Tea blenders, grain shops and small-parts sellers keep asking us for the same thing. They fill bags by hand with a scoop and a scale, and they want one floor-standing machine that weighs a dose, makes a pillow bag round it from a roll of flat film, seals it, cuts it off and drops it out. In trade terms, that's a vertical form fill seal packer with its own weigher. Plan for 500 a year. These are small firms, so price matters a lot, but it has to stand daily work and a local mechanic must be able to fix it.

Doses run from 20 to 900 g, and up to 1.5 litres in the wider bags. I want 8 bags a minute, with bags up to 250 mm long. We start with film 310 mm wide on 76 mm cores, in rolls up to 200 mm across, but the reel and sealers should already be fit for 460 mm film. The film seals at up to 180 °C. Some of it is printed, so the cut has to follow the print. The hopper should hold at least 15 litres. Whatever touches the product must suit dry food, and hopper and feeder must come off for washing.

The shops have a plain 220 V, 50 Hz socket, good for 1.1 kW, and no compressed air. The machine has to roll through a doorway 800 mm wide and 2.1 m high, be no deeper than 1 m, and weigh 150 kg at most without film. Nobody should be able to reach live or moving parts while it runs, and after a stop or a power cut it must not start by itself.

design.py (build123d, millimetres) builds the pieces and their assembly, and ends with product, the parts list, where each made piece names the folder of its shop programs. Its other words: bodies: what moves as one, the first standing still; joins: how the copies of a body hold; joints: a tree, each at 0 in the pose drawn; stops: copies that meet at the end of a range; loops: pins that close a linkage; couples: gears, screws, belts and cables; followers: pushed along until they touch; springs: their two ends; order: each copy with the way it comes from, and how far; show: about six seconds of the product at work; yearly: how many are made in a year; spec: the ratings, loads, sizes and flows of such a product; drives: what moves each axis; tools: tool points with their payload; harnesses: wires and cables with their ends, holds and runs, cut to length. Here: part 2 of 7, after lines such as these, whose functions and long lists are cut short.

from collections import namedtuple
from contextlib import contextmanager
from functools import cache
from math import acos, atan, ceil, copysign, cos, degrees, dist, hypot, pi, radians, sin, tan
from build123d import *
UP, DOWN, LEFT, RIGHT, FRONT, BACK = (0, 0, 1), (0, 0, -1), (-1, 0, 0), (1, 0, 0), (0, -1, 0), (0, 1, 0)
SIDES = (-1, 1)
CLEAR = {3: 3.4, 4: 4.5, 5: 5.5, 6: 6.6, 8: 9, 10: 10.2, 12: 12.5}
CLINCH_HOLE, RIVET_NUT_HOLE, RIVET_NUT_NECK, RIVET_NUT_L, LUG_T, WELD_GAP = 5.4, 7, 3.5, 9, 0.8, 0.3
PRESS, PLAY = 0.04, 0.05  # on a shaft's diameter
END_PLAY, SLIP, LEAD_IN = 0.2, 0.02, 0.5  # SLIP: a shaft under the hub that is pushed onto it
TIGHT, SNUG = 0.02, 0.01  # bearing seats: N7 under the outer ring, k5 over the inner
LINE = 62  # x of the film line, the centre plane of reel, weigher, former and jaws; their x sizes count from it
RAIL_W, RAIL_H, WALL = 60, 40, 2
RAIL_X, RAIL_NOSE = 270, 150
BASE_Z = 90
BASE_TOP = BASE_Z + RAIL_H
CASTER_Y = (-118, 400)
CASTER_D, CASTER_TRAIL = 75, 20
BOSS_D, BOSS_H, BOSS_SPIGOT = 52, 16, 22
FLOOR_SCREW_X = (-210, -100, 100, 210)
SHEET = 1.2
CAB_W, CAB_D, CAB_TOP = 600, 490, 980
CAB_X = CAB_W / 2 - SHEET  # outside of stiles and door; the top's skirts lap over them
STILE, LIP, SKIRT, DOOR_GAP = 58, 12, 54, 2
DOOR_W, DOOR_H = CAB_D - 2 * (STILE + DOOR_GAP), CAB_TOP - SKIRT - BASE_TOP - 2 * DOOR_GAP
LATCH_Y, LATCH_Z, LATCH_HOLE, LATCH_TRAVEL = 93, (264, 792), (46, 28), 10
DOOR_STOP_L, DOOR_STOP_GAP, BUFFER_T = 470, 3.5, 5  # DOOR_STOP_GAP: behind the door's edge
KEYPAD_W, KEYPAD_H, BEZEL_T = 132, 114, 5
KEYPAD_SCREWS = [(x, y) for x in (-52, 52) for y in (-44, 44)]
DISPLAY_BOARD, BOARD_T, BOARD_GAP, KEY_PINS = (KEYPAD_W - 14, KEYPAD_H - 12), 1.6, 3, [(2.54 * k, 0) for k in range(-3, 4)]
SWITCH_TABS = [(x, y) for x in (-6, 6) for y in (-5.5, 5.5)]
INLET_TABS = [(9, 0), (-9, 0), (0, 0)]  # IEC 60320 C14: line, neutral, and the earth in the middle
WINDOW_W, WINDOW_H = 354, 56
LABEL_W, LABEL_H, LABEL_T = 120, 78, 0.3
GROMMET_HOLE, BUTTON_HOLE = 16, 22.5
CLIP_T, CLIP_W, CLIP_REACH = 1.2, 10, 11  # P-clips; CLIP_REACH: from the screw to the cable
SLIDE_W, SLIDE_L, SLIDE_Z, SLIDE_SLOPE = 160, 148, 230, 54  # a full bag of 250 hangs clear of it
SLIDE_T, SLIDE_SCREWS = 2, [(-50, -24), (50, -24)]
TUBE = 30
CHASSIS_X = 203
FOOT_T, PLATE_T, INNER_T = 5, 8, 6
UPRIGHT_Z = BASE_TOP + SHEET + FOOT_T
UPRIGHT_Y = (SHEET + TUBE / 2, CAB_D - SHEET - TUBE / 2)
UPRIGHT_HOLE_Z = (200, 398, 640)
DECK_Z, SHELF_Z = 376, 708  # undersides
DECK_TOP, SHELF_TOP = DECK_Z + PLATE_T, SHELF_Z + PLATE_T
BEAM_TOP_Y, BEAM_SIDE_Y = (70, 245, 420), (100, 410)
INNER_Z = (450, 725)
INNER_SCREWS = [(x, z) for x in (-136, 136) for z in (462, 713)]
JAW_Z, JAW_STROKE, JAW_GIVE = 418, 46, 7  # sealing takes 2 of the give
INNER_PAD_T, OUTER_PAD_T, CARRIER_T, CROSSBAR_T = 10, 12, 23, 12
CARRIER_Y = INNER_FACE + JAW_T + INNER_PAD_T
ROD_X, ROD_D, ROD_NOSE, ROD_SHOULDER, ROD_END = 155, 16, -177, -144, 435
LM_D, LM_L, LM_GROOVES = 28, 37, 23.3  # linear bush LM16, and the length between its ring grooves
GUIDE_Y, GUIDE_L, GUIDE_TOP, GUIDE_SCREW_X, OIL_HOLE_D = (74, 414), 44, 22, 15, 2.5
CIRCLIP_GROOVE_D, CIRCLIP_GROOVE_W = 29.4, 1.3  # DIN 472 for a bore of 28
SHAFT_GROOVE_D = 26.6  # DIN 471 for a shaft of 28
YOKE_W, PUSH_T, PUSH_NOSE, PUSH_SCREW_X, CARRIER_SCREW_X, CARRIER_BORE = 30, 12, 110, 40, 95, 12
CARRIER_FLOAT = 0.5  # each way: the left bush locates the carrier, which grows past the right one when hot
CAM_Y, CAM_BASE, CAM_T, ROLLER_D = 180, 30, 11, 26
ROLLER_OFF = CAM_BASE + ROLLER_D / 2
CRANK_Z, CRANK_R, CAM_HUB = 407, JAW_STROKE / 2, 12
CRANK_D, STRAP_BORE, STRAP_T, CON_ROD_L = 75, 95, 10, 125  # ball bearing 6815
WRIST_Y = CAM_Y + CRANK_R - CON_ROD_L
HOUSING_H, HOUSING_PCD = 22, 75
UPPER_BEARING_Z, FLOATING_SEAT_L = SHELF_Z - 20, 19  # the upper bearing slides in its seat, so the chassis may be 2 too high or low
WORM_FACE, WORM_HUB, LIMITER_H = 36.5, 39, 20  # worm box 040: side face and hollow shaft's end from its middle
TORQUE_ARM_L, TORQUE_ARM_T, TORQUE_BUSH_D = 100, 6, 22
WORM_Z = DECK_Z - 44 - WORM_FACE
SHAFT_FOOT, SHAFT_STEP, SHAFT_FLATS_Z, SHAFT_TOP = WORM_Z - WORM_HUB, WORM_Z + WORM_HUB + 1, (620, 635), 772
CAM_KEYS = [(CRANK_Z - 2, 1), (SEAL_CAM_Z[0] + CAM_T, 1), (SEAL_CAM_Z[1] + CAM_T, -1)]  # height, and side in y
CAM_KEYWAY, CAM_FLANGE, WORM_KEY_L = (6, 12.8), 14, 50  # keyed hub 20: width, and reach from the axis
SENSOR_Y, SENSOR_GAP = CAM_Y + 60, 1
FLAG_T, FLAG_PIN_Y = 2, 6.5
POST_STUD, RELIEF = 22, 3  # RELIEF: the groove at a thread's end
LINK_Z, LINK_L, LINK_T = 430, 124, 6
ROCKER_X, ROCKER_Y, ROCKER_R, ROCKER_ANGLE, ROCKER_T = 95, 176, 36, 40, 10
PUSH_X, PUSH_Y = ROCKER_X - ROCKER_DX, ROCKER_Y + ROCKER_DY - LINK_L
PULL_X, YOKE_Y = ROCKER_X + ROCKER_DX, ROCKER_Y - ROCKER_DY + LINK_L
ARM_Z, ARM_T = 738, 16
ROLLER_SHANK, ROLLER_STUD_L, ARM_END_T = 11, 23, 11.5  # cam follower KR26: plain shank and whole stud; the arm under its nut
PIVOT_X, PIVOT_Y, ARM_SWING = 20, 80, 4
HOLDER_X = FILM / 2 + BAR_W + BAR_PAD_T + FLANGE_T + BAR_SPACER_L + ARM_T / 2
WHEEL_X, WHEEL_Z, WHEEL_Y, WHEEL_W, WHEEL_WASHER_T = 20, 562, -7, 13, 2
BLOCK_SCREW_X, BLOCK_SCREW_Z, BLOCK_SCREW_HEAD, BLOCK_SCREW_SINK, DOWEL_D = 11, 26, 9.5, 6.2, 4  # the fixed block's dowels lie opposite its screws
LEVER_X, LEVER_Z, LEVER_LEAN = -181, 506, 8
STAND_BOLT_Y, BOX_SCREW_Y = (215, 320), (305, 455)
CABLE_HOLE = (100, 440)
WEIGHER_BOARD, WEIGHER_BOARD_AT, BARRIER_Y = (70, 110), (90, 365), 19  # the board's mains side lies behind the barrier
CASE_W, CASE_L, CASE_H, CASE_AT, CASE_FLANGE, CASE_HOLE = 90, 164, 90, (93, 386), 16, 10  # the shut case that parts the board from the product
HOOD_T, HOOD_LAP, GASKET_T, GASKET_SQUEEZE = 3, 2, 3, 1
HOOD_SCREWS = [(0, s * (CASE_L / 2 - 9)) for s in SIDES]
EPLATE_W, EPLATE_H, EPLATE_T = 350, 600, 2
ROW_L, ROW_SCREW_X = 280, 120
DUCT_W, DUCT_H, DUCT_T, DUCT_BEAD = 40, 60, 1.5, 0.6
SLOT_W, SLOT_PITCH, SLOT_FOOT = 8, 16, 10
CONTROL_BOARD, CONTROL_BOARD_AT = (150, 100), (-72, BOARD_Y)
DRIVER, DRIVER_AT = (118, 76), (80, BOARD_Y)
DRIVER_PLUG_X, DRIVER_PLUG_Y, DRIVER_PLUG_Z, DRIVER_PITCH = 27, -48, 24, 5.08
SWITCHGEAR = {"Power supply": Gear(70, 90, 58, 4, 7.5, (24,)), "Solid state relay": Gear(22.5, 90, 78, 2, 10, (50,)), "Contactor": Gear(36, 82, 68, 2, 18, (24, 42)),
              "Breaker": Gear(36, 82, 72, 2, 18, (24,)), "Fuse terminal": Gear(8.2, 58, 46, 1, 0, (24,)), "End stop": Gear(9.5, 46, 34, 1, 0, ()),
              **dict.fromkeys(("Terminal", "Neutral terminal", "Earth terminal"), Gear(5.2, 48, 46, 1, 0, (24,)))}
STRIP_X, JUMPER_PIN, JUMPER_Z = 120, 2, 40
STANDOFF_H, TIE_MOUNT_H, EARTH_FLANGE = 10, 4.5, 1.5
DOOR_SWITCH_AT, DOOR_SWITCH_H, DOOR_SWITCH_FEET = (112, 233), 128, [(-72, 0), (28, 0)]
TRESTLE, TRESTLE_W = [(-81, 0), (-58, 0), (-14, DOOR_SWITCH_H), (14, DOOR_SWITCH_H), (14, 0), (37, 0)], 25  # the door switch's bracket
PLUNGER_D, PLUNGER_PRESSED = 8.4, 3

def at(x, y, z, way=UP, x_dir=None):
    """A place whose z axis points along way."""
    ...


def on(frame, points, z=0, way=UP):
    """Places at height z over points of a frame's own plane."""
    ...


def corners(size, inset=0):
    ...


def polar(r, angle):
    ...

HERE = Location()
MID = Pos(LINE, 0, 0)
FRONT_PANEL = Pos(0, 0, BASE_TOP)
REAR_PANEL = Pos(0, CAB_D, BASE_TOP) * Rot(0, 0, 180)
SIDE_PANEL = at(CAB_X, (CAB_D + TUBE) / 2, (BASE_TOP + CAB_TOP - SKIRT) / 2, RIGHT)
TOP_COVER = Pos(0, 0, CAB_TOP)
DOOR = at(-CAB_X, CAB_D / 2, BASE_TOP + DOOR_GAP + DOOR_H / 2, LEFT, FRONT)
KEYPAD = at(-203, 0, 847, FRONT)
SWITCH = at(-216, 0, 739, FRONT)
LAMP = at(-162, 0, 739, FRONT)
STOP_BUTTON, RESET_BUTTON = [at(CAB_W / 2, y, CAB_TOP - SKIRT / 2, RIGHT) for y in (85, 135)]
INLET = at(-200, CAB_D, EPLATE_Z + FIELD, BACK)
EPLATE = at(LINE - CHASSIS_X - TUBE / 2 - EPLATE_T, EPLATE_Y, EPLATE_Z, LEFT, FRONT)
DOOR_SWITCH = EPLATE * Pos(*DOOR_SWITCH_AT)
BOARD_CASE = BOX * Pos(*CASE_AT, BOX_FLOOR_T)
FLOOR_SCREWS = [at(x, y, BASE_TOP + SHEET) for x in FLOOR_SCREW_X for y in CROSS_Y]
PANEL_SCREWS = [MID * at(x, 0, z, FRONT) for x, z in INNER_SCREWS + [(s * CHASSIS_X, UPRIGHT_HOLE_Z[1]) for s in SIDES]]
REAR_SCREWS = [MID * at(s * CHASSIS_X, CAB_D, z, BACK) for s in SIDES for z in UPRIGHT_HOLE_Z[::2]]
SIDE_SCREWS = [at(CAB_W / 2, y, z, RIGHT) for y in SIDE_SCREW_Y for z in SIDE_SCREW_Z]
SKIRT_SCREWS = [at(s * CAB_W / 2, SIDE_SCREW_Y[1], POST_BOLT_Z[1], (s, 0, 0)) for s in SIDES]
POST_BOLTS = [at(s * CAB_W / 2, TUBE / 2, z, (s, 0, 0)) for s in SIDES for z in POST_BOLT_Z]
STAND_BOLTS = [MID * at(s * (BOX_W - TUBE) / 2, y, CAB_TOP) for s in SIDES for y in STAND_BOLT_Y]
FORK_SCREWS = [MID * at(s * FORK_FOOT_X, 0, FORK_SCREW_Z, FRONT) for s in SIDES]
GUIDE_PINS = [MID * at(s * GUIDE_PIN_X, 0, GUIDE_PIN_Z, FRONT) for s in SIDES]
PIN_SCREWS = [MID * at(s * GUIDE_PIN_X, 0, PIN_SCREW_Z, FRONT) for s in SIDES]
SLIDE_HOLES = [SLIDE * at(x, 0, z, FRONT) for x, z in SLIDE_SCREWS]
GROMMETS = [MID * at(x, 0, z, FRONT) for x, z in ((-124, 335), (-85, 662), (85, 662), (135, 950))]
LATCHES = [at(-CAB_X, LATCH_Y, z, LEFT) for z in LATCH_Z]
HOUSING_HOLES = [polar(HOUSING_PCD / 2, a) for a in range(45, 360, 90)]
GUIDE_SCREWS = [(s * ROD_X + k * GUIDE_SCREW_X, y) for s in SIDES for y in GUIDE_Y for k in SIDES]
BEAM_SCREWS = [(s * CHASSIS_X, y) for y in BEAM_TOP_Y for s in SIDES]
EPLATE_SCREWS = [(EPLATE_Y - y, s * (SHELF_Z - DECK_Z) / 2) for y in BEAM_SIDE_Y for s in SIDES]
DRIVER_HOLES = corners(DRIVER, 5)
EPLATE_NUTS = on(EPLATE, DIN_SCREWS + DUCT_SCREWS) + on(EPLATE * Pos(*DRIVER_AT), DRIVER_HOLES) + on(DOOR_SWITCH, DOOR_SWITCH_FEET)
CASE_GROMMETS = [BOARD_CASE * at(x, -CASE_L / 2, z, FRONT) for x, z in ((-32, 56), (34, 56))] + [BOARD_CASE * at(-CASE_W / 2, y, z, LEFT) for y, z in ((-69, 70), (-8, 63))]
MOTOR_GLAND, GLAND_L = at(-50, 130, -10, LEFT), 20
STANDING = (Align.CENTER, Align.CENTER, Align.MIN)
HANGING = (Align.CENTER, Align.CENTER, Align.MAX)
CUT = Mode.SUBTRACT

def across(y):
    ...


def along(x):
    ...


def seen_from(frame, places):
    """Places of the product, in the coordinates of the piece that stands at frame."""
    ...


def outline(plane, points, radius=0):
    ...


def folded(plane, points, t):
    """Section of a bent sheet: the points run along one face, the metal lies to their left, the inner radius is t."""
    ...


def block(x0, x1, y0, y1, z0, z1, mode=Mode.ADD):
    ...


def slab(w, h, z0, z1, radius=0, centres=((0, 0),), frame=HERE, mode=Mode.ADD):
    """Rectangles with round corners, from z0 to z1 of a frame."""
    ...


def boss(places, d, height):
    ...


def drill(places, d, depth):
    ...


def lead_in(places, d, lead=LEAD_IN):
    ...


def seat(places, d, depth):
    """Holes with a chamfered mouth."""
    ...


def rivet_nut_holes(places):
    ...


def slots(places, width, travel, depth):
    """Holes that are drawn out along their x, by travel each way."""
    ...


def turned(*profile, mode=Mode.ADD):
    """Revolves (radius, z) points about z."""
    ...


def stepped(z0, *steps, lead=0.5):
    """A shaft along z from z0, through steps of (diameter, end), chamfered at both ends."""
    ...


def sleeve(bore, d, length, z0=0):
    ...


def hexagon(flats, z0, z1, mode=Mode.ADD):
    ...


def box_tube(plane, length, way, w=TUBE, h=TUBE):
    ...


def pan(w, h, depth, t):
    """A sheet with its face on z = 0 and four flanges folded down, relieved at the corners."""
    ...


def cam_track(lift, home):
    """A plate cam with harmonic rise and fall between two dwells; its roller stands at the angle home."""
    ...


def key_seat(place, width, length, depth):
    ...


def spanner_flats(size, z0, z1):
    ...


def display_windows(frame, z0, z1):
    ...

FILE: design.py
def make_race(bore, d, length):
    """Bearing rings and plain bushes."""
    with BuildPart() as part:
        sleeve(bore, d, length)
        chamfer(part.edges().filter_by(GeomType.CIRCLE), 0.25)
    return part.part


def bush_shell():
    """The outside of an LM16, with its two ring grooves."""
    half = LM_GROOVES / 2
    stepped(-LM_L / 2, (LM_D - SNUG, -half - 1.6), (SHAFT_GROOVE_D, -half), (LM_D - SNUG, half), (SHAFT_GROOVE_D, half + 1.6), (LM_D - SNUG, LM_L / 2))


def make_linear_bush():
    with BuildPart() as part:
        bush_shell()
        Hole(ROD_D / 2 + 0.02)
        drill([at(0, -LM_D / 2, 0, FRONT)], OIL_HOLE_D, LM_D / 2)
    return part.part


def make_carrier_bush():  # plain bronze, for the jaw's heat and the couple of connecting rod and links
    with BuildPart() as part:
        bush_shell()
        Hole((ROD_D + PLAY) / 2)
    return part.part


def make_circlip(bore, d, t, lugs):
    """An open ring; lugs: the radius at which its two eyes stand."""
    eyes = [polar(lugs, s * 17) for s in SIDES]
    with BuildPart() as part:
        sleeve(bore, d, t)
        block(0, d, -3, 3, 0, t, CUT)
        boss(on(HERE, eyes), 4.4, t)
        drill(on(HERE, eyes, t), 2, t)
    return part.part


def coiled(spring):
    """The room that a coil spring takes as fitted."""
    with BuildPart() as part:
        sleeve(spring.outer - 2 * spring.wire, spring.outer, spring.fitted)
    return part.part


def make_pin(d, length):
    with BuildPart() as part:
        stepped(0, (d, length), lead=0.4)
    return part.part


def make_e_clip(groove, d, t):
    with BuildPart() as part:
        sleeve(groove, d, t)
        block(0, d, -0.4 * groove, 0.4 * groove, 0, t, CUT)
    return part.part


def make_key(width, length):
    with BuildPart() as part:
        with BuildSketch():
            SlotOverall(length, width)
        extrude(amount=width)
    return part.part


def make_grommet(wall, bore, hole=GROMMET_HOLE):
    r = hole / 2
    with BuildPart() as part:
        turned((bore / 2, 2.5), (r, 2.5), (r + 2, 0), (r, 0), (r, -wall), (r + 2, -wall), (r, -wall - 2.5), (bore / 2, -wall - 2.5))
    return part.part


def make_p_clip(d):  # the cable lies along y
    loop = at(CLIP_REACH, CLIP_W / 2, d / 2 + CLIP_T, BACK)
    with BuildPart() as part:
        block(-CLIP_W / 2, CLIP_REACH, -CLIP_W / 2, CLIP_W / 2, 0, CLIP_T)
        boss(lifted([loop], -CLIP_W), d + 2 * CLIP_T, CLIP_W)
        drill([loop], d, CLIP_W)
        Hole(CLEAR[4] / 2)
    return part.part


def make_cable_gland():  # M12 x 1.5
    with BuildPart() as part:
        stepped(-8, (12, 6), (16, GLAND_L), lead=1.5)
        hexagon(15, 0, 3.5)
        Hole(3)
    return part.part


def make_grease_nipple():
    with BuildPart() as part:
        turned((0, -5.5), (3, -5.5), (3, 3), (2.2, 5), (2.2, 6), (3.25, 7.2), (3.25, 8), (2, 10), (0, 10))
        hexagon(7, 0, 3)
        Hole(OIL_HOLE_D / 2)
    return part.part


def make_earth_stud():
    with BuildPart() as part:
        stepped(0, (10, EARTH_FLANGE), (5, 11), lead=0.3)
    return part.part


def make_tie_mount():  # the cable lies along y
    with BuildPart() as part:
        slab(19, 19, 0, 1.2, 2)
        block(-2.5, 2.5, -5, 5, 1.2, TIE_MOUNT_H)
        block(-2.5, 2.5, -3, 3, 1.2, TIE_MOUNT_H - 1.3, CUT)
    return part.part


# ---------------------------------------------------------------- Base and chassis

def make_base_rail():
    with BuildPart() as part:
        box_tube(across(WALL - RAIL_NOSE), RAIL_NOSE + CAB_D - 2 * WALL, BACK, RAIL_W, RAIL_H)
        drill([at(0, y, -RAIL_H / 2, DOWN) for y in CASTER_Y], BOSS_SPIGOT + 0.25, WALL)
    return part.part


def make_rail_cap():
    with BuildPart() as part:
        slab(RAIL_W, RAIL_H, 0, WALL, WALL + 1)
    return part.part


def make_tube_cap():
    with BuildPart() as part:
        slab(TUBE, TUBE, 0, WALL, WALL + 1)
    return part.part


def make_cross_tube():
    half = RAIL_X - RAIL_W / 2
    with BuildPart() as part:
        box_tube(along(-half), 2 * half, RIGHT, RAIL_H, RAIL_H)
        rivet_nut_holes([at(x, 0, RAIL_H / 2) for x in FLOOR_SCREW_X])
    return part.part


def make_caster_boss():  # it lies inside the rail and takes the caster's moment to the side walls
    with BuildPart() as part:
        stepped(0, (BOSS_SPIGOT, WALL), (BOSS_D, BOSS_H))
        seat([at(0, 0, 0, DOWN)], 12, BOSS_H)  # M12
    return part.part


def make_caster_stem():
    with BuildPart() as part:
        stepped(-11, (12, -6), (48, 0), (12, 20))
    return part.part


def make_caster_fork():
    axle = CASTER_D / 2 - BASE_Z
    with BuildPart() as part:
        sleeve(12.2, 54, 5, -11.1)
        block(-20, 42, -17.5, 17.5, -13.5, -11.1)
        for y in (-15, 17.5):
            extrude(outline(across(y), [(-24, -12), (42, -12), (CASTER_TRAIL + 10, axle - 8), (CASTER_TRAIL - 8, axle - 8)], 2), 2.5, dir=FRONT)
        boss([at(CASTER_TRAIL, s * 13, axle, (0, s, 0)) for s in SIDES], 42, 2)  # thread guards
        boss([at(CASTER_TRAIL, s * 17.5, axle, (0, s, 0)) for s in SIDES], 13, 4)
        boss([at(CASTER_TRAIL, -15, axle, BACK)], 8, 30)
        extrude(folded(Plane.XZ, [(38, -13.5), (48, -13.5), (58, -4), (74, -7)], 2), 14, both=True)  # brake pedal
    return part.part


def make_caster_wheel():
    with BuildPart() as part:
        Cylinder(CASTER_D / 2, 25)
        fillet(part.edges().filter_by(GeomType.CIRCLE), 5)
        for s in SIDES:
            turned((10, s * 12.5), (25, s * 12.5), (24, s * 8), (10, s * 8), mode=CUT)
        Hole(4.1)
    return part.part


def make_floor():
    with BuildPart() as part:
        slab(2 * (CAB_X - LIP - 1), CAB_D - 2 * SHEET, 0, SHEET, 3, [(0, CAB_D / 2)])
        drill(seen_from(FRONT_PANEL, FLOOR_SCREWS), CLEAR[5], SHEET)
    return part.part


def make_foot_bar():
    with BuildPart() as part:
        slab(2 * CHASSIS_X + TUBE, RAIL_H, 0, FOOT_T)
        drill([at(x - LINE, 0, FOOT_T) for x in FLOOR_SCREW_X[1:]], CLEAR[5], FOOT_T)
    return part.part


def make_upright():
    with BuildPart() as part:
        box_tube(Plane.XY, SHELF_Z - UPRIGHT_Z, UP)
        rivet_nut_holes([at(0, -TUBE / 2, z - UPRIGHT_Z, FRONT) for z in UPRIGHT_HOLE_Z])
    return part.part


def make_tube_plug():
    bore = TUBE - 2 * WALL
    with BuildPart() as part:
        slab(TUBE, TUBE, 0, 3, WALL + 1)
        chamfer(part.edges().group_by(Axis.Z)[-1], 1)
        slab(bore - 3, bore - 3, -12, 0, 1)
        for z in (-4, -8, -12):  # ribs
            slab(bore, bore, z, z + 1.5, 1)
        slab(bore - 7, bore - 7, -12, 0, 1, mode=CUT)
    return part.part


def make_beam():
    with BuildPart() as part:
        box_tube(across(UPRIGHT_Y[0] + TUBE / 2), UPRIGHT_Y[1] - UPRIGHT_Y[0] - TUBE, BACK)
        rivet_nut_holes([at(0, y, TUBE / 2) for y in BEAM_TOP_Y] + [at(-TUBE / 2, y, 0, LEFT) for y in BEAM_SIDE_Y])
    return part.part


def make_inner_plate():  # origin between the pull wheels
    with BuildPart() as part:
        slab(2 * CHASSIS_X - TUBE, INNER_Z[1] - INNER_Z[0], 0, INNER_T, 0, [(0, sum(INNER_Z) / 2 - WHEEL_Z)])
        slab(80, 180, 0, INNER_T, 15, [(s * 122, sum(INNER_Z) / 2 - WHEEL_Z) for s in SIDES], mode=CUT)
        slab(190, 60, 0, INNER_T, 15, [(0, 85)], mode=CUT)
        drill([at(x, z - WHEEL_Z, INNER_T) for x, z in INNER_SCREWS], 5, INNER_T)
        drill([at(s * WHEEL_X, 0, INNER_T) for s in SIDES], 23, INNER_T)
        drill([at(WHEEL_X + BLOCK_SCREW_X, s * BLOCK_SCREW_Z, INNER_T) for s in SIDES], 5, INNER_T)
        drill([at(WHEEL_X - BLOCK_SCREW_X, s * BLOCK_SCREW_Z, INNER_T) for s in SIDES], DOWEL_D, INNER_T)
        seat([at(-WHEEL_X, LEVER_Z - WHEEL_Z, 0, DOWN)], 10, INNER_T)
    return part.part


# ---------------------------------------------------------------- Cabinet

def wrapped_panel():
    """A panel that folds round both corners into stiles with lips, and has a flange under the top cover."""
    high = CAB_TOP - BASE_TOP - SHEET
    plan = [(LIP - CAB_X, STILE), (-CAB_X, STILE), (-CAB_X, 0), (CAB_X, 0), (CAB_X, STILE), (CAB_X - LIP, STILE)]
    extrude(folded(Plane.XY, plan, SHEET), high - 2 * SHEET, dir=UP)
    extrude(folded(Plane.YZ, [(20, high), (0, high), (0, high - 10)], SHEET), CAB_X - 5, both=True)


def make_front_panel():
    def own(*places):
        return seen_from(FRONT_PANEL, places)

    face, keypad, switch = own(MID * at(0, 0, 0, FRONT), KEYPAD, SWITCH)
    with BuildPart() as part:
        wrapped_panel()
        slab(WINDOW_W, WINDOW_H, -SHEET, 0, 1, [(0, JAW_Z)], face, CUT)
        slab(30, 22, -SHEET, 0, 3, [(s * (HOLDER_X + 3), ARM_Z) for s in SIDES], face, CUT)
        slab(4, 35, -SHEET, 0, 1, [(180, 485)], face, CUT)
        slab(30, 22, -SHEET, 0, 0, frame=switch, mode=CUT)
        display_windows(keypad, -SHEET, 0)
        drill(on(keypad, KEYPAD_SCREWS), CLEAR[3], SHEET)
        drill(on(face, [(s * WHEEL_X, WHEEL_Z) for s in SIDES]), 23, SHEET)
        drill(own(*PANEL_SCREWS, *FORK_SCREWS, *PIN_SCREWS), CLEAR[5], SHEET)
        drill(own(*GUIDE_PINS), CLEAR[6], SHEET)
        drill(own(*SLIDE_HOLES), CLEAR[4], SHEET)
        drill(own(at(-230, 0, 266, FRONT), at(-218, 0, 266, FRONT)), 5, SHEET)
        drill(own(*GROMMETS, at(LEVER_X, 0, LEVER_Z, FRONT)), GROMMET_HOLE, SHEET)
        drill(own(LAMP), 8, SHEET)
        drill(own(*POST_BOLTS), CLEAR[8], 2 * SHEET)
        drill(own(*SIDE_SCREWS[:3]), CLINCH_HOLE, 2 * SHEET)
    return part.part


def make_rear_panel():
    with BuildPart() as part:
        wrapped_panel()
        drill(seen_from(REAR_PANEL, REAR_SCREWS), CLEAR[5], SHEET)
        drill(seen_from(REAR_PANEL, SIDE_SCREWS[3:] + SKIRT_SCREWS), CLINCH_HOLE, 2 * SHEET)
        slab(27.5, 31.5, -SHEET, 0, 0, frame=REAR_PANEL.inverse() * INLET, mode=CUT)
        vents = [(x - LINE, z + 14 * k) for x in (-70, 70) for z in (130, 660) for k in range(7)]
        slab(110, 5, -SHEET, 0, 2, vents, at(0, 0, 0, FRONT), CUT)
    return part.part


def make_side_panel():
    with BuildPart() as part:
        slab(CAB_D - TUBE - 6, CAB_TOP - SKIRT - BASE_TOP - 2, 0, SHEET, 3)
        drill(seen_from(SIDE_PANEL, SIDE_SCREWS), CLEAR[4], SHEET)
    return part.part


def make_top_cover():
    with BuildPart() as part:
        extrude(folded(Plane.XZ, [(CAB_W / 2, -SKIRT), (CAB_W / 2, 0), (-CAB_W / 2, 0), (-CAB_W / 2, -SKIRT)], SHEET), CAB_D, dir=BACK)
        drill(seen_from(TOP_COVER, POST_BOLTS[1::2]), CLEAR[8], SHEET)
        drill(seen_from(TOP_COVER, SKIRT_SCREWS), CLEAR[4], SHEET)
        drill(seen_from(TOP_COVER, STAND_BOLTS), CLEAR[6], SHEET)
        drill(seen_from(TOP_COVER, [STOP_BUTTON, RESET_BUTTON]), BUTTON_HOLE, SHEET)  # 22 hole
        drill(on(MID, [CABLE_HOLE]), GROMMET_HOLE, SHEET)
    return part.part


def make_top_rib():
    with BuildPart() as part:
        extrude(folded(across(22), [(20, -25), (20, 0), (-20, 0), (-20, -25)], SHEET), CAB_D - 44, dir=BACK)
        drill([at(0, y, 0) for y in STAND_BOLT_Y], CLEAR[6], SHEET)
    return part.part


def make_door():
    with BuildPart() as part:
        pan(DOOR_W, DOOR_H, LIP, SHEET)
        for latch in seen_from(DOOR, LATCHES):
            slab(*LATCH_HOLE, -SHEET, 0, 2, frame=latch, mode=CUT)
    return part.part


def make_door_stop():  # origin on the edge of the front stile's lip
    with BuildPart() as part:
        extrude(folded(Plane.XY, [(DOOR_STOP_GAP, 14), (DOOR_STOP_GAP, -SHEET), (-8, -SHEET)], SHEET), DOOR_STOP_L / 2, both=True)
    return part.part


def make_door_buffer():  # the door's edge presses into it
    with BuildPart() as part:
        block(DOOR_STOP_GAP - BUFFER_T, DOOR_STOP_GAP, 0.3, 10.3, -DOOR_STOP_L / 2, DOOR_STOP_L / 2)
    return part.part


def make_hinge_pin_half():
    with BuildPart() as part:
        stepped(-23, (9.6, 0), (5, 18), lead=1)
        block(3, 5, 0, 14, -21, 0)
    return part.part


def make_hinge_eye_half():
    with BuildPart() as part:
        stepped(0, (9.6, 23), lead=1)
        block(3, 5, -14, 0, 0, 21)
        drill([at(0, 0, 0, DOWN)], 5.1, 19)
    return part.part


def make_latch_case():
    with BuildPart() as part:
        slab(*LATCH_HOLE, -SHEET, 2, 2)
        slab(50, 34, -20, -SHEET, 2)
        slab(16, LATCH_HOLE[1] + 1.2, 0, 2)  # barbs
        block(-12, 8, -8, 8, -18, 2, CUT)
        block(8, 17, -8, 8, -6, 2, CUT)
        block(-20, -12, -8, 8, -18, -LIP, CUT)
    return part.part


def make_latch_slider():
    with BuildPart() as part:
        block(-12, 8 - LATCH_TRAVEL, -7.9, 7.9, -17.9, 1)
        extrude(outline(Plane.XZ, [(-12, -17.9), (-12, -LIP - 0.1), (-41, -LIP - 0.1), (-41, -13.5), (-35, -17.9)]), 7.9, both=True)
    return part.part


def make_warning_label():
    with BuildPart() as part:
        slab(LABEL_W, LABEL_H, 0, LABEL_T, 2)
    return part.part


def make_bag_slide():
    slope = Rot(SLIDE_SLOPE, 0, 0)
    with BuildPart() as part:
        extrude(folded(Plane.YZ, [(0, -46), (0, 0), polar(SLIDE_L, 180 + SLIDE_SLOPE)], SLIDE_T), SLIDE_W / 2 - 2 * SLIDE_T, both=True)
        edges = [(SLIDE_W / 2, -LIP), (SLIDE_W / 2, 0), (-SLIDE_W / 2, 0), (-SLIDE_W / 2, -LIP)]
        extrude(folded(Plane(slope * at(0, -24, 0, FRONT)), edges, SLIDE_T), SLIDE_L - 24)
        drill([at(x, 0, z, BACK) for x, z in SLIDE_SCREWS], CLINCH_HOLE, SLIDE_T)
    return part.part


# ---------------------------------------------------------------- Keypads and electrics

def make_keypad_bezel():
    with BuildPart() as part:
        slab(KEYPAD_W, KEYPAD_H, 0, BEZEL_T, 12)
        chamfer(part.edges().group_by(Axis.Z)[-1], 1.5)
        slab(KEYPAD_W - 15.6, KEYPAD_H - 13.6, BEZEL_T - 1, BEZEL_T, 6, mode=CUT)
        display_windows(HERE, 0, BEZEL_T)
        with Locations(*on(HERE, KEYPAD_SCREWS, BEZEL_T - 1)):
            CounterSinkHole(CLEAR[3] / 2, 3.36, counter_sink_angle=90)
    return part.part


def make_keypad_fascia():
    with BuildPart() as part:
        slab(KEYPAD_W - 16, KEYPAD_H - 14, 0, 1, 6)
        display_windows(HERE, 0, 1)
    return part.part


def make_key_membrane():
    with BuildPart() as part:
        slab(102, 40, 0, 0.8, 3)
        with GridLocations(19.5, 19, 5, 2):
            Cone(6.5, 5.5, 1.6, align=STANDING)
        slab(20, 0.3, -BEZEL_T - SHEET, 0)  # tail with solder tabs
        slab(0.5, 0.3, -BEZEL_T - SHEET - BOARD_GAP, 0, 0, KEY_PINS)
    return part.part


def make_display(size):
    with BuildPart() as part:
        slab(*size, 0, BEZEL_T + SHEET + BOARD_GAP)
    return part.part


def bare_board(size, screws):
    slab(*size, 0, BOARD_T, 3)
    drill(on(HERE, screws, BOARD_T), 3.2, BOARD_T)


def make_display_board():
    with BuildPart() as part:
        bare_board(DISPLAY_BOARD, KEYPAD_SCREWS)
    return part.part


def make_control_board():
    with BuildPart() as part:
        bare_board(CONTROL_BOARD, corners(CONTROL_BOARD, 5))
    return part.part


def make_weigher_board():
    with BuildPart() as part:
        bare_board(WEIGHER_BOARD, corners(WEIGHER_BOARD, 5))
    return part.part


def case_walls():
    """An end and a side of the weigher board's case; the end has a flange for the hood."""
    x, y = CASE_W / 2, CASE_L / 2
    extrude(folded(Plane.XY, [(-x, y - SHEET), (-x, -y), (x, -y)], SHEET), CASE_H - 2 * SHEET, dir=UP)
    block(-x, SHEET - x, 2 * SHEET - y, y - SHEET, 0, CASE_H)
    extrude(folded(Plane.YZ, [(CASE_FLANGE - y, CASE_H), (-y, CASE_H), (-y, CASE_H - 10)], SHEET), CASE_FLANGE, both=True)
    for start, end in ((2 * SHEET - x, -CASE_FLANGE - SHEET), (CASE_FLANGE + SHEET, x)):
        block(start, end, -y, SHEET - y, 0, CASE_H)
    drill(on(HERE, HOOD_SCREWS[:1], CASE_H), CLINCH_HOLE, SHEET)


def make_case_front_wall():
    with BuildPart() as part:
        case_walls()
        drill(seen_from(BOARD_CASE, CASE_GROMMETS), CASE_HOLE, SHEET)
    return part.part


def make_case_rear_wall():
    with BuildPart() as part:
        case_walls()
    return part.part


def make_hood_gasket():  # the walls' edges press into it
    with BuildPart() as part:
        slab(CASE_W + 2 * HOOD_LAP, CASE_L + 2 * HOOD_LAP, -GASKET_T, 0, 3)
        slab(CASE_W - 12, CASE_L - 2 * CASE_FLANGE, -GASKET_T, 0, 3, mode=CUT)
        drill(on(HERE, HOOD_SCREWS), CLEAR[6], GASKET_T)
    return part.part


def make_board_hood():
    """Shuts the weigher board's case against fingers, dust and spilt product"""
    with BuildPart() as part:
        slab(CASE_W + 2 * HOOD_LAP, CASE_L + 2 * HOOD_LAP, 0, HOOD_T, 3)
        drill(on(HERE, HOOD_SCREWS, HOOD_T), CLEAR[4], HOOD_T)
    return part.part


def make_switch_case():
    with BuildPart() as part:
        slab(37, 29, 0, 2.5, 1.5)
        slab(30, 22, -22, 0)
        slab(31.2, 10, -SHEET - 2, -SHEET)  # barbs
        slab(0.8, 6.3, -31, -22, 0, SWITCH_TABS)
        slab(25, 18, -8, 2.5, mode=CUT)
        drill([at(0, 10, 0, BACK)], 3.1, 20)
    return part.part


def make_switch_rocker():
    with BuildPart() as part:
        extrude(outline(Plane.XZ, [(-11, -2), (11, -2), (11, 3), (0, 4), (-10.5, 7.5)]), 8.8, both=True)
        boss([at(0, -9.9, 0, BACK)], 3, 19.8)
    return part.part


def make_pilot_lamp():
    with BuildPart() as part:
        turned((0, -20), (4, -20), (4, -4), (4.5, -SHEET), (4, -SHEET), (4, 0), (5.5, 0), (5.5, 1.5), (3, 4), (0, 4.5))
    return part.part


def make_stop_button_case():
    with BuildPart() as part:
        stepped(-40, (20, -14), (22, 0), (29, 12))
        drill([at(0, 0, 12)], 16.1, 14)
    return part.part


def make_stop_button_head():
    with BuildPart() as part:
        turned((0, 2), (8, 2), (8, 17), (20, 19), (20, 25), (15, 29), (0, 30))
    return part.part


def make_reset_button_head():
    with BuildPart() as part:
        turned((0, 2), (8, 2), (8, 16), (7, 17), (0, 17))
    return part.part


def make_mains_inlet():  # IEC C14 with a fuse drawer
    with BuildPart() as part:
        slab(31, 35, 0, 2.5, 2)
        slab(27.5, 31.5, -22, 0)
        slab(28.7, 10, -SHEET - 2, -SHEET)
        slab(24, 16.5, -15, 2.5, 2, [(0, -5)], mode=CUT)
        slab(2, 4, -15, -2, 0, [(-7, -3), (0, -7), (7, -3)])
        slab(0.8, 4.8, -30, -22, 0, INLET_TABS)
    return part.part


def make_electric_plate():
    with BuildPart() as part:
        slab(EPLATE_W, EPLATE_H, -EPLATE_T, 0, 5)
        drill(on(HERE, EPLATE_SCREWS), CLEAR[5], EPLATE_T)
        drill(seen_from(EPLATE, EPLATE_NUTS), CLINCH_HOLE, EPLATE_T)
        drill(on(Pos(*CONTROL_BOARD_AT), corners(CONTROL_BOARD, 5)), 4.2, EPLATE_T)
    return part.part


def profile(*half, length=ROW_L):
    """A section along x that is the same on both sides of y = 0."""
    extrude(outline(Plane.YZ, [*half, *[(-y, z) for y, z in half[::-1]]]), length / 2, both=True)


def make_din_rail():  # top hat 35 x 7.5
    with BuildPart() as part:
        profile((13.5, 0), (13.5, 6.5), (17.5, 6.5), (17.5, 7.5), (12.5, 7.5), (12.5, 1))
        drill([at(s * ROW_SCREW_X, 0, 1) for s in SIDES], CLEAR[4], 1)
    return part.part


def make_duct():
    side, top = DUCT_W / 2, DUCT_H - DUCT_T
    with BuildPart() as part:
        profile((side, 0), (side, top - 2.5), (side + DUCT_BEAD, top - 2.5), (side, top), (side - DUCT_T, top), (side - DUCT_T, DUCT_T))
        with Locations((0, 0, SLOT_FOOT)), GridLocations(SLOT_PITCH, 0, ROW_L // SLOT_PITCH, 1):
            Box(SLOT_W, 2 * DUCT_W, DUCT_H, align=STANDING, mode=CUT)
        drill([at(s * ROW_SCREW_X, 0, DUCT_T) for s in SIDES], CLEAR[4], DUCT_T)
    return part.part


def make_duct_cover():
    side = DUCT_W / 2 + DUCT_BEAD
    with BuildPart() as part:
        profile((side, 0), (side, -2.5), (side - DUCT_BEAD, -2.5), (side, -5), (side + 1.2, -5), (side + 1.2, 0.5), (side, DUCT_T))
    return part.part


def rail_case(gear, shoulder, nose=45):
    """A stepped case that clips on the rail, with screw terminals above and below."""
    poles = [(gear.pitch * (k - (gear.ways - 1) / 2), s) for k in range(gear.ways) for s in SIDES]
    half, mouth = gear.height / 2, min(0.7 * (gear.pitch or gear.width), 7)
    profile((17.5, 7.5), (17.5, 6.5), (16.9, 6.5), (17.5, 4), (half, 4), (half, shoulder - 3), (half - 2, shoulder), (nose / 2, shoulder), (nose / 2, gear.depth), length=gear.width)
    for z in gear.tiers:
        drill([at(x, s * half, z, (0, s, 0)) for x, s in poles], mouth, 8)
    drill([at(x, s * (half - 8), shoulder) for x, s in poles], mouth, 3)


def make_breaker():
    gear = SWITCHGEAR["Breaker"]
    with BuildPart() as part:
        rail_case(gear, 50)
        slab(0.6, gear.height, gear.depth - 1, gear.depth, mode=CUT)
        boss([at(s * gear.pitch / 2 - 5, -6, gear.depth - 2, RIGHT) for s in SIDES], 14, 10)
        extrude(outline(Plane.YZ, [(-6, gear.depth + 4), (-2, gear.depth + 1), (6, gear.depth + 9), (2, gear.depth + 12)], 1), gear.width / 2 - 2, both=True)  # toggle
    return part.part


def make_contactor():
    gear = SWITCHGEAR["Contactor"]
    with BuildPart() as part:
        rail_case(gear, 52)
        slab(10, 4, gear.depth - 1.5, gear.depth, 0, [(0, 8)], mode=CUT)  # window of its flag
        slab(gear.width - 6, 12, gear.depth - 0.6, gear.depth, 1, [(0, -11)], mode=CUT)
    return part.part


def make_solid_state_relay():
    gear = SWITCHGEAR["Solid state relay"]
    with BuildPart() as part:
        rail_case(gear, 62)
        for z in range(13, 40, 5):  # fins
            slab(9, gear.height, z, z + 3.5, 0, [(s * (gear.width - 9) / 2, 0) for s in SIDES], mode=CUT)
        boss([at(0, 14, gear.depth)], 3, 1)
    return part.part


def make_power_supply():
    gear = SWITCHGEAR["Power supply"]
    with BuildPart() as part:
        rail_case(gear, 36)
        for s in SIDES:  # vents
            slab(2, 14, -2, 0, 0, [(5 * k, 0) for k in range(-6, 7)], at(0, s * 22.5, 47, (0, s, 0)), CUT)
        drill([at(25, 33, 36)], 5, 3)  # trimmer
        boss([at(25, 14, gear.depth)], 3, 1)
    return part.part


def make_terminal():
    gear = SWITCHGEAR["Terminal"]
    with BuildPart() as part:
        rail_case(gear, JUMPER_Z, 20)
        slab(gear.width, 6, JUMPER_Z, gear.depth, mode=CUT)
        drill([at(0, 0, JUMPER_Z)], JUMPER_PIN, 14)
    return part.part


def make_fuse_terminal():
    gear = SWITCHGEAR["Fuse terminal"]
    carrier = [(-15, 0), (15, 0), (15, 16), (22, 18), (22, 21), (-12, 21), (-15, 18)]
    with BuildPart() as part:
        rail_case(gear, JUMPER_Z, 34)
        extrude(outline(Plane.YZ, [(y, gear.depth + z) for y, z in carrier]), gear.width / 2 - 0.6, both=True)
    return part.part


def make_end_stop():
    with BuildPart() as part:
        rail_case(SWITCHGEAR["End stop"], 28, 18)
    return part.part


def make_jumper(ways):
    pitch = SWITCHGEAR["Terminal"].width
    with BuildPart() as part:
        slab(ways * pitch - 0.8, 4, 0, 6)
        with GridLocations(pitch, 0, ways, 1):
            Cylinder(JUMPER_PIN / 2, 12, align=HANGING)
    return part.part


def make_stepper_driver():
    poles = [s * DRIVER_PLUG_X + DRIVER_PITCH * (k - 2.5) for s in SIDES for k in range(6)]
    with BuildPart() as part:
        slab(*DRIVER, 0, 3, 2)
        slab(98, DRIVER[1], 3, 34)
        slab(5, DRIVER[1], 3, 13, 0, [(7 * k, 0) for k in range(-6, 7)], mode=CUT)  # fins
        slab(2, 30, 33, 34, 0, [(6 * k, 14) for k in range(-6, 7)], mode=CUT)  # vents
        for x, width, reach in ((-DRIVER_PLUG_X, 31, DRIVER_PLUG_Y), (0, 18, -41), (DRIVER_PLUG_X, 31, DRIVER_PLUG_Y)):  # two plugs, and the switches between them
            block(x - width / 2, x + width / 2, reach, 0, DRIVER_PLUG_Z - 6, DRIVER_PLUG_Z + 7)
        drill([at(x, DRIVER_PLUG_Y, DRIVER_PLUG_Z, FRONT) for x in poles], 3.4, 8)
        drill([at(x, DRIVER_PLUG_Y + 4, DRIVER_PLUG_Z + 7) for x in poles], 3.4, 2)
        drill(on(HERE, DRIVER_HOLES, 3), CLEAR[4], 3)
    return part.part


def make_proximity_sensor():  # M12 x 1, its face on z = 0
    with BuildPart() as part:
        stepped(-76, (10, -70), (12, 0))
    return part.part


def make_door_switch_case():  # its stem is M12 x 1, the bracket's face on z = 0
    with BuildPart() as part:
        slab(17.5, 49, -34, -9.5, 2, [(0, -6)])
        slab(19, 51, -46, -30, 3, [(0, -6)])  # terminal cover
        stepped(-52, (8, -10), (16, -8), (12, 6.5))
        drill([at(0, 0, 6.5)], PLUNGER_D + 0.1, 16)
        drill([at(9, y, -26, RIGHT) for y in (-18.7, 6.7)], 4.2, 18)
    return part.part


def make_door_switch_plunger():  # pressed in by the shut door
    with BuildPart() as part:
        stepped(-7, (PLUNGER_D, DOOR_SWITCH.position.X + CAB_X - SHEET - DOOR_SWITCH_H - EPLATE_T), lead=1)
    return part.part


def make_door_switch_bracket():
    with BuildPart() as part:
        extrude(folded(Plane.XZ, TRESTLE, EPLATE_T), TRESTLE_W / 2, both=True)
        drill(on(HERE, DOOR_SWITCH_FEET, EPLATE_T), CLEAR[4], EPLATE_T)
        drill([at(0, 0, DOOR_SWITCH_H + EPLATE_T)], CLEAR[12], EPLATE_T)
    return part.part


# ---------------------------------------------------------------- Camshaft and its drive

def make_deck():
    with BuildPart() as part:
        slab(2 * CHASSIS_X + TUBE, 390, 0, PLATE_T, 6, [(0, CAB_D / 2)])
        slab(240, 150, 0, PLATE_T, 20, [(0, 325)], mode=CUT)
        drill(on(HERE, BEAM_SCREWS, PLATE_T), CLEAR[5], PLATE_T)
        drill(on(HERE, GUIDE_SCREWS, PLATE_T), CLEAR[6], PLATE_T)
        drill(on(Pos(0, CAM_Y), HOUSING_HOLES, PLATE_T), 6, PLATE_T)
        drill([at(s * ROCKER_X, ROCKER_Y, PLATE_T) for s in SIDES] + [at(0, CAM_Y - TORQUE_ARM_L, PLATE_T)], CLEAR[10], PLATE_T)
        drill([at(0, CAM_Y, PLATE_T)], 41, PLATE_T)
    return part.part

def make_shelf():
    with BuildPart() as part:
        slab(2 * CHASSIS_X + TUBE, 215, 0, PLATE_T, 6, [(0, sum(BEAM_TOP_Y[:2]) / 2)])
        slab(100, 125, 0, PLATE_T, 20, [(s * 125, sum(BEAM_TOP_Y[:2]) / 2) for s in SIDES], mode=CUT)
        drill(on(HERE, BEAM_SCREWS[:4], PLATE_T), CLEAR[5], PLATE_T)
        drill(on(Pos(0, CAM_Y), HOUSING_HOLES, PLATE_T), 6, PLATE_T)
        drill([at(s * PIVOT_X, PIVOT_Y, PLATE_T) for s in SIDES], CLEAR[10], PLATE_T)
        drill([at(0, CAM_Y, PLATE_T)], 41, PLATE_T)
        drill([at(0, SENSOR_Y, PLATE_T)], CLEAR[12], PLATE_T)
    return part.part


def bearing_housing():
    """Hangs under z = 0."""
    stepped(-HOUSING_H, (95, 0), lead=1)
    Hole(20.5)
    drill(on(HERE, HOUSING_HOLES), CLEAR[6], HOUSING_H)


def make_lower_housing():  # the deck shuts its 6204 in, which locates the shaft
    with BuildPart() as part:
        bearing_housing()
        seat([HERE], 47 - TIGHT, 14)
    return part.part


def make_upper_housing():  # its 6204 floats in an H7 seat
    with BuildPart() as part:
        bearing_housing()
        seat([at(0, 0, -HOUSING_H, DOWN)], 47 + SNUG, FLOATING_SEAT_L)
    return part.part


def make_torque_arm():
    """The gearmotor hangs on the camshaft; this arm on its spigot of 60 only keeps it from turning"""
    with BuildPart() as part:
        with BuildSketch() as plan:
            Circle(46)
            SlotCenterPoint((0, -TORQUE_ARM_L / 2), (0, -TORQUE_ARM_L), 36)
            fillet(plan.vertices().filter_by_position(Axis.Y, -TORQUE_ARM_L / 2, -30), 20)
        extrude(amount=TORQUE_ARM_T)
        seat([at(0, 0, 0, DOWN)], 60, TORQUE_ARM_T)
        seat([at(0, -TORQUE_ARM_L, 0, DOWN)], TORQUE_BUSH_D, TORQUE_ARM_T)
        drill(on(HERE, HOUSING_HOLES, TORQUE_ARM_T), CLEAR[6], TORQUE_ARM_T)
    return part.part


def make_gearmotor_case():  # worm box 040 with an IEC 63 brake motor
    worm = at(40, 0, 0, BACK)
    with BuildPart() as part:
        slab(121.5, 100, -35.5, 35.5, 10, [(10.75, 0)])
        for face in (at(-50, 0, 0, LEFT), at(71.5, 0, 0, RIGHT), at(-12, -50, 0, FRONT)):  # cooling ribs
            slab(52, 6, -4, 0, 2, [(0, 10 * k) for k in range(-2, 3)], face, CUT)
        stepped(-WORM_HUB, (59.95, -WORM_FACE), (87, WORM_FACE), (59.95, WORM_HUB))
        Hole(15.05)
        drill(on(HERE, HOUSING_HOLES, WORM_FACE), 6, 14)
        for y, d, length in ((-52, 42, 2), (50, 60, 12), (62, 90, 10), (72, 104, 14), (86, 96, 124)):
            boss(lifted([worm], y), d, length)
        with Locations(worm * Pos(0, 0, 86)), PolarLocations(51, 24):  # fins
            Box(12, 2.5, 124, align=STANDING)
        boss(lifted([worm], 210), 120, 75)  # cowl over brake and fan
        fillet(part.edges().sort_by(Axis.Y)[-1], 12)
        with Locations(worm * Pos(0, 0, 285)), PolarLocations(31, 16):
            Box(26, 4, 2, align=HANGING, mode=CUT)
        slab(80, 68, -50, 0, 6, frame=at(-50, 145, -4, LEFT))  # terminal and capacitor box
        drill([MOTOR_GLAND], 12, GLAND_L)
        boss([at(58, -30, s * 35.5, (0, 0, s)) for s in SIDES], 12, 5)  # breather and drain plug
    return part.part


def make_gearmotor_output():  # under the box, the disc springs and ring nut of its torque limiter
    end = -WORM_HUB - LIMITER_H
    with BuildPart() as part:
        stepped(end, (30, end + 3), (45, end + 12), (56, -WORM_HUB - 1), (30, WORM_HUB))
        Hole(9)
        block(-3, 3, 0, 11.8, end, WORM_HUB, CUT)
    return part.part


def make_camshaft():  # origin on the floor; keyed shaft 18 for the worm box, seats of two 6204
    with BuildPart() as part:
        stepped(SHAFT_FOOT, (18 - SLIP, SHAFT_STEP), (20 + SNUG, CRANK_Z + STRAP_T), (25, UPPER_BEARING_Z), (20 + SNUG, UPPER_BEARING_Z + 14), (20 - SLIP, SHAFT_TOP), lead=1)
        for s in SIDES:  # a spanner on these flats slips the torque limiter, and backs the jaws off a jam
            block(-13, 13, s * 11, s * 13, *SHAFT_FLATS_Z, CUT)
        for z, s in CAM_KEYS:
            key_seat(at(0, s * 10, z, (0, s, 0), UP), 6, 20, 3.5)
        key_seat(at(0, 9, WORM_Z, BACK, UP), 6, WORM_KEY_L, 3.5)
        seat([at(0, 0, SHAFT_TOP), at(0, 0, SHAFT_FOOT, DOWN)], 6, 16)
        drill([at(0, FLAG_PIN_Y, SHAFT_TOP)], 3, 6)
    return part.part


def make_end_washer():
    with BuildPart() as part:
        sleeve(CLEAR[6], 28, 3)
    return part.part


def keyed_bore(low, high, screw):
    """A bore of 20 with its keyway, and the hole of a set screw."""
    Hole(10)
    lead_in([at(0, 0, low, DOWN), at(0, 0, high)], 20)
    slab(*CAM_KEYWAY, low, high, 0, [(0, CAM_KEYWAY[1] / 2)], mode=CUT)
    drill([screw], 5, 8)


def make_jaw_cam():  # an eccentric
    with BuildPart() as part:
        boss([at(0, CRANK_R, -CAM_FLANGE)], CRANK_D + 4, CAM_FLANGE)
        boss([at(0, CRANK_R, 0)], CRANK_D + SNUG, STRAP_T)
        chamfer([part.edges().sort_by(Axis.Z)[k] for k in (0, -1)], LEAD_IN)
        keyed_bore(-CAM_FLANGE, STRAP_T, at(0, CRANK_R - CRANK_D / 2 - 2, -CAM_FLANGE / 2, FRONT))
    return part.part


def make_connecting_rod():
    with BuildPart() as part:
        with BuildSketch() as plan:
            Circle(STRAP_BORE / 2 + 7.5)
            SlotCenterPoint((0, -CON_ROD_L / 2), (0, -CON_ROD_L), 26)
            fillet(plan.vertices().filter_by_position(Axis.Y, -CON_ROD_L / 2, -STRAP_BORE / 2), 20)
        extrude(amount=STRAP_T)
        seat([at(0, 0, STRAP_T)], STRAP_BORE - TIGHT, STRAP_T)
        seat([at(0, -CON_ROD_L, STRAP_T)], 14, STRAP_T)
    return part.part


def make_wrist_pin():  # z runs down from the push plate's top; it slips in by hand
    with BuildPart() as part:
        stepped(-2, (18, 0), (14 - SLIP, PUSH_T), *journal(12, LINK_Z - CRANK_Z))
    return part.part


def make_seal_cam():
    closed = Pos(-PIVOT_X, PIVOT_Y - CAM_Y) * Rot(0, 0, ARM_SWING) * Pos(PIVOT_X - ROLLER_OFF, CAM_Y - PIVOT_Y)
    with BuildPart() as part:
        extrude(cam_track(closed.position.length - ROLLER_OFF, 180), CAM_T, dir=UP)
        boss([at(0, 0, CAM_T)], 38, CAM_HUB)
        keyed_bore(0, CAM_T + CAM_HUB, at(0, 19, CAM_T + CAM_HUB / 2, BACK))
    return part.part


def make_cam_spacer():
    with BuildPart() as part:
        sleeve(20.2, 27, CRANK_Z - CAM_FLANGE - DECK_Z)
    return part.part


def make_drive_spacer():  # the end bolt clamps worm box, bearing and jaw cam through it
    with BuildPart() as part:
        sleeve(20.2, 27, DECK_Z - 14 - WORM_Z - WORM_HUB)
    return part.part


def make_home_flag():
    """Its wide end stops the shaft at home, its narrow one for the sealing time: the brake takes 7 degrees, and the jaws are shut for 31"""
    reach = SENSOR_Y - CAM_Y + 7
    with BuildPart() as part:
        extrude(outline(Plane.XY, [(-7, -reach), (7, -reach), (17, reach), (-17, reach)], 4), FLAG_T, dir=UP)
        Hole(CLEAR[6] / 2)
        drill([at(0, FLAG_PIN_Y, FLAG_T)], CLEAR[3], FLAG_T)
    return part.part


def make_roller_stud():  # cam follower KR26
    with BuildPart() as part:
        stepped(-13, (15, -12.3), (10, -0.7), (15, 0), (10, ROLLER_STUD_L), lead=0.3)
    return part.part


# ---------------------------------------------------------------- Cross jaws

def make_guide_block():
    with BuildPart() as part:
        block(-22, 22, -GUIDE_L / 2, GUIDE_L / 2, DECK_TOP - JAW_Z, GUIDE_TOP)
        chamfer(part.edges().filter_by(Axis.Y).group_by(Axis.Z)[-1], 6)
        drill([at(0, GUIDE_L / 2, 0, BACK)], LM_D, GUIDE_L)
        lead_in([at(0, s * GUIDE_L / 2, 0, (0, s, 0)) for s in SIDES], LM_D)
        drill([at(0, s * LM_L / 2, 0, (0, -s, 0)) for s in SIDES], CIRCLIP_GROOVE_D, CIRCLIP_GROOVE_W)
        drill([at(s * GUIDE_SCREW_X, 0, DECK_TOP - JAW_Z, DOWN) for s in SIDES], 6, 17)
        drill([at(0, 0, GUIDE_TOP)], 6, GUIDE_TOP)  # grease nipple M6
    return part.part


def make_jaw_rod():
    with BuildPart() as part:
        stepped(ROD_NOSE, (12, ROD_SHOULDER - RELIEF), (9.5, ROD_SHOULDER), (ROD_D - SNUG, ROD_END), lead=1.2)
        drill([at(0, ROD_D / 2, YOKE_Y, BACK)], 5, ROD_D)
    return part.part


def make_yoke():
    top = LINK_Z - JAW_Z
    with BuildPart() as part:
        Box(2 * ROD_X + 30, YOKE_W, 2 * top)
        seat([at(s * ROD_X, -YOKE_W / 2, 0, FRONT) for s in SIDES], ROD_D, YOKE_W)
        drill([at(s * ROD_X, 0, top) for s in SIDES], 5, 2 * top)
        seat([at(s * PULL_X, 0, top) for s in SIDES], 8, 2 * top)
    return part.part


def make_jaw_carrier():
    with BuildPart() as part:
        block(-ROD_X - 19, ROD_X + 19, 0, CARRIER_T, -20, 20)
        seat([at(-ROD_X, CARRIER_T, 0, BACK)], LM_D, CARRIER_T)
        slots([at(ROD_X, CARRIER_T, 0, BACK)], LM_D, CARRIER_FLOAT, CARRIER_T)
        chamfer(part.edges(Select.LAST).group_by(Axis.Y)[-1], LEAD_IN)
        with Locations(*[at(s * CARRIER_SCREW_X, CARRIER_T, 0, BACK) for s in SIDES], *[at(s * PUSH_SCREW_X, 0, PUSH_T / 2, FRONT) for s in SIDES]):
            CounterBoreHole(CLEAR[6] / 2, 5.5, CARRIER_BORE)
    return part.part


def make_push_plate():
    back = CARRIER_Y + CARRIER_T
    half = [(PUSH_NOSE / 2, back), (PUSH_X + 12, PUSH_Y - 8), (PUSH_X + 12, PUSH_Y + 12), (15, WRIST_Y + 20)]
    with BuildPart() as part:
        extrude(outline(Plane.XY, half + [(-x, y) for x, y in half[::-1]]), PUSH_T, dir=UP)
        fillet(part.edges().filter_by(Axis.Z).sort_by(Axis.Y)[2:], 8)
        seat([at(s * PUSH_X, PUSH_Y, PUSH_T) for s in SIDES], 8, PUSH_T)
        seat([at(0, WRIST_Y, PUSH_T)], 14, PUSH_T)
        drill([at(0, WRIST_Y + 20, PUSH_T / 2, BACK)], 5, 20)
        drill([at(s * PUSH_SCREW_X, back, PUSH_T / 2, FRONT) for s in SIDES], 6, 20)
    return part.part


def make_rocker():
    with BuildPart() as part:
        with BuildSketch() as plan:
            SlotCenterToCenter(2 * ROCKER_R, 20)
            Circle(13)
            fillet(plan.vertices().filter_by_position(Axis.X, -13, 13), 10)
        extrude(amount=ROCKER_T)
        seat([at(0, 0, ROCKER_T)], 14, ROCKER_T)
        seat([at(s * ROCKER_R, 0, ROCKER_T) for s in SIDES], 8, ROCKER_T)
    return part.part


def make_link():
    with BuildPart() as part:
        with BuildSketch():
            SlotCenterToCenter(LINK_L, 20, rotation=90)
        extrude(amount=LINK_T)
        seat([at(0, s * LINK_L / 2, LINK_T) for s in SIDES], 10, LINK_T)
    return part.part


def journal(d, z):
    """Steps of a pin whose load ends at z: its running face, the groove of the E-clip, and the end."""
    groove, width = {8: (6, 0.75), 12: (9, 1.15)}[d]
    return (d - PLAY, z + END_PLAY), (groove, z + END_PLAY + width), (d - PLAY, z + 4)


def make_link_pin():
    with BuildPart() as part:
        stepped(-ROCKER_T, (8 + PRESS, 0), (14, 1), *journal(8, 1 + LINK_T))
    return part.part


def make_rocker_post():
    with BuildPart() as part:
        stepped(-POST_STUD, (10, -RELIEF), (8, 0), (24, LINK_Z - ROCKER_T - DECK_TOP), *journal(12, LINK_Z - DECK_TOP), lead=1)
        spanner_flats(21, 3, 11)
    return part.part
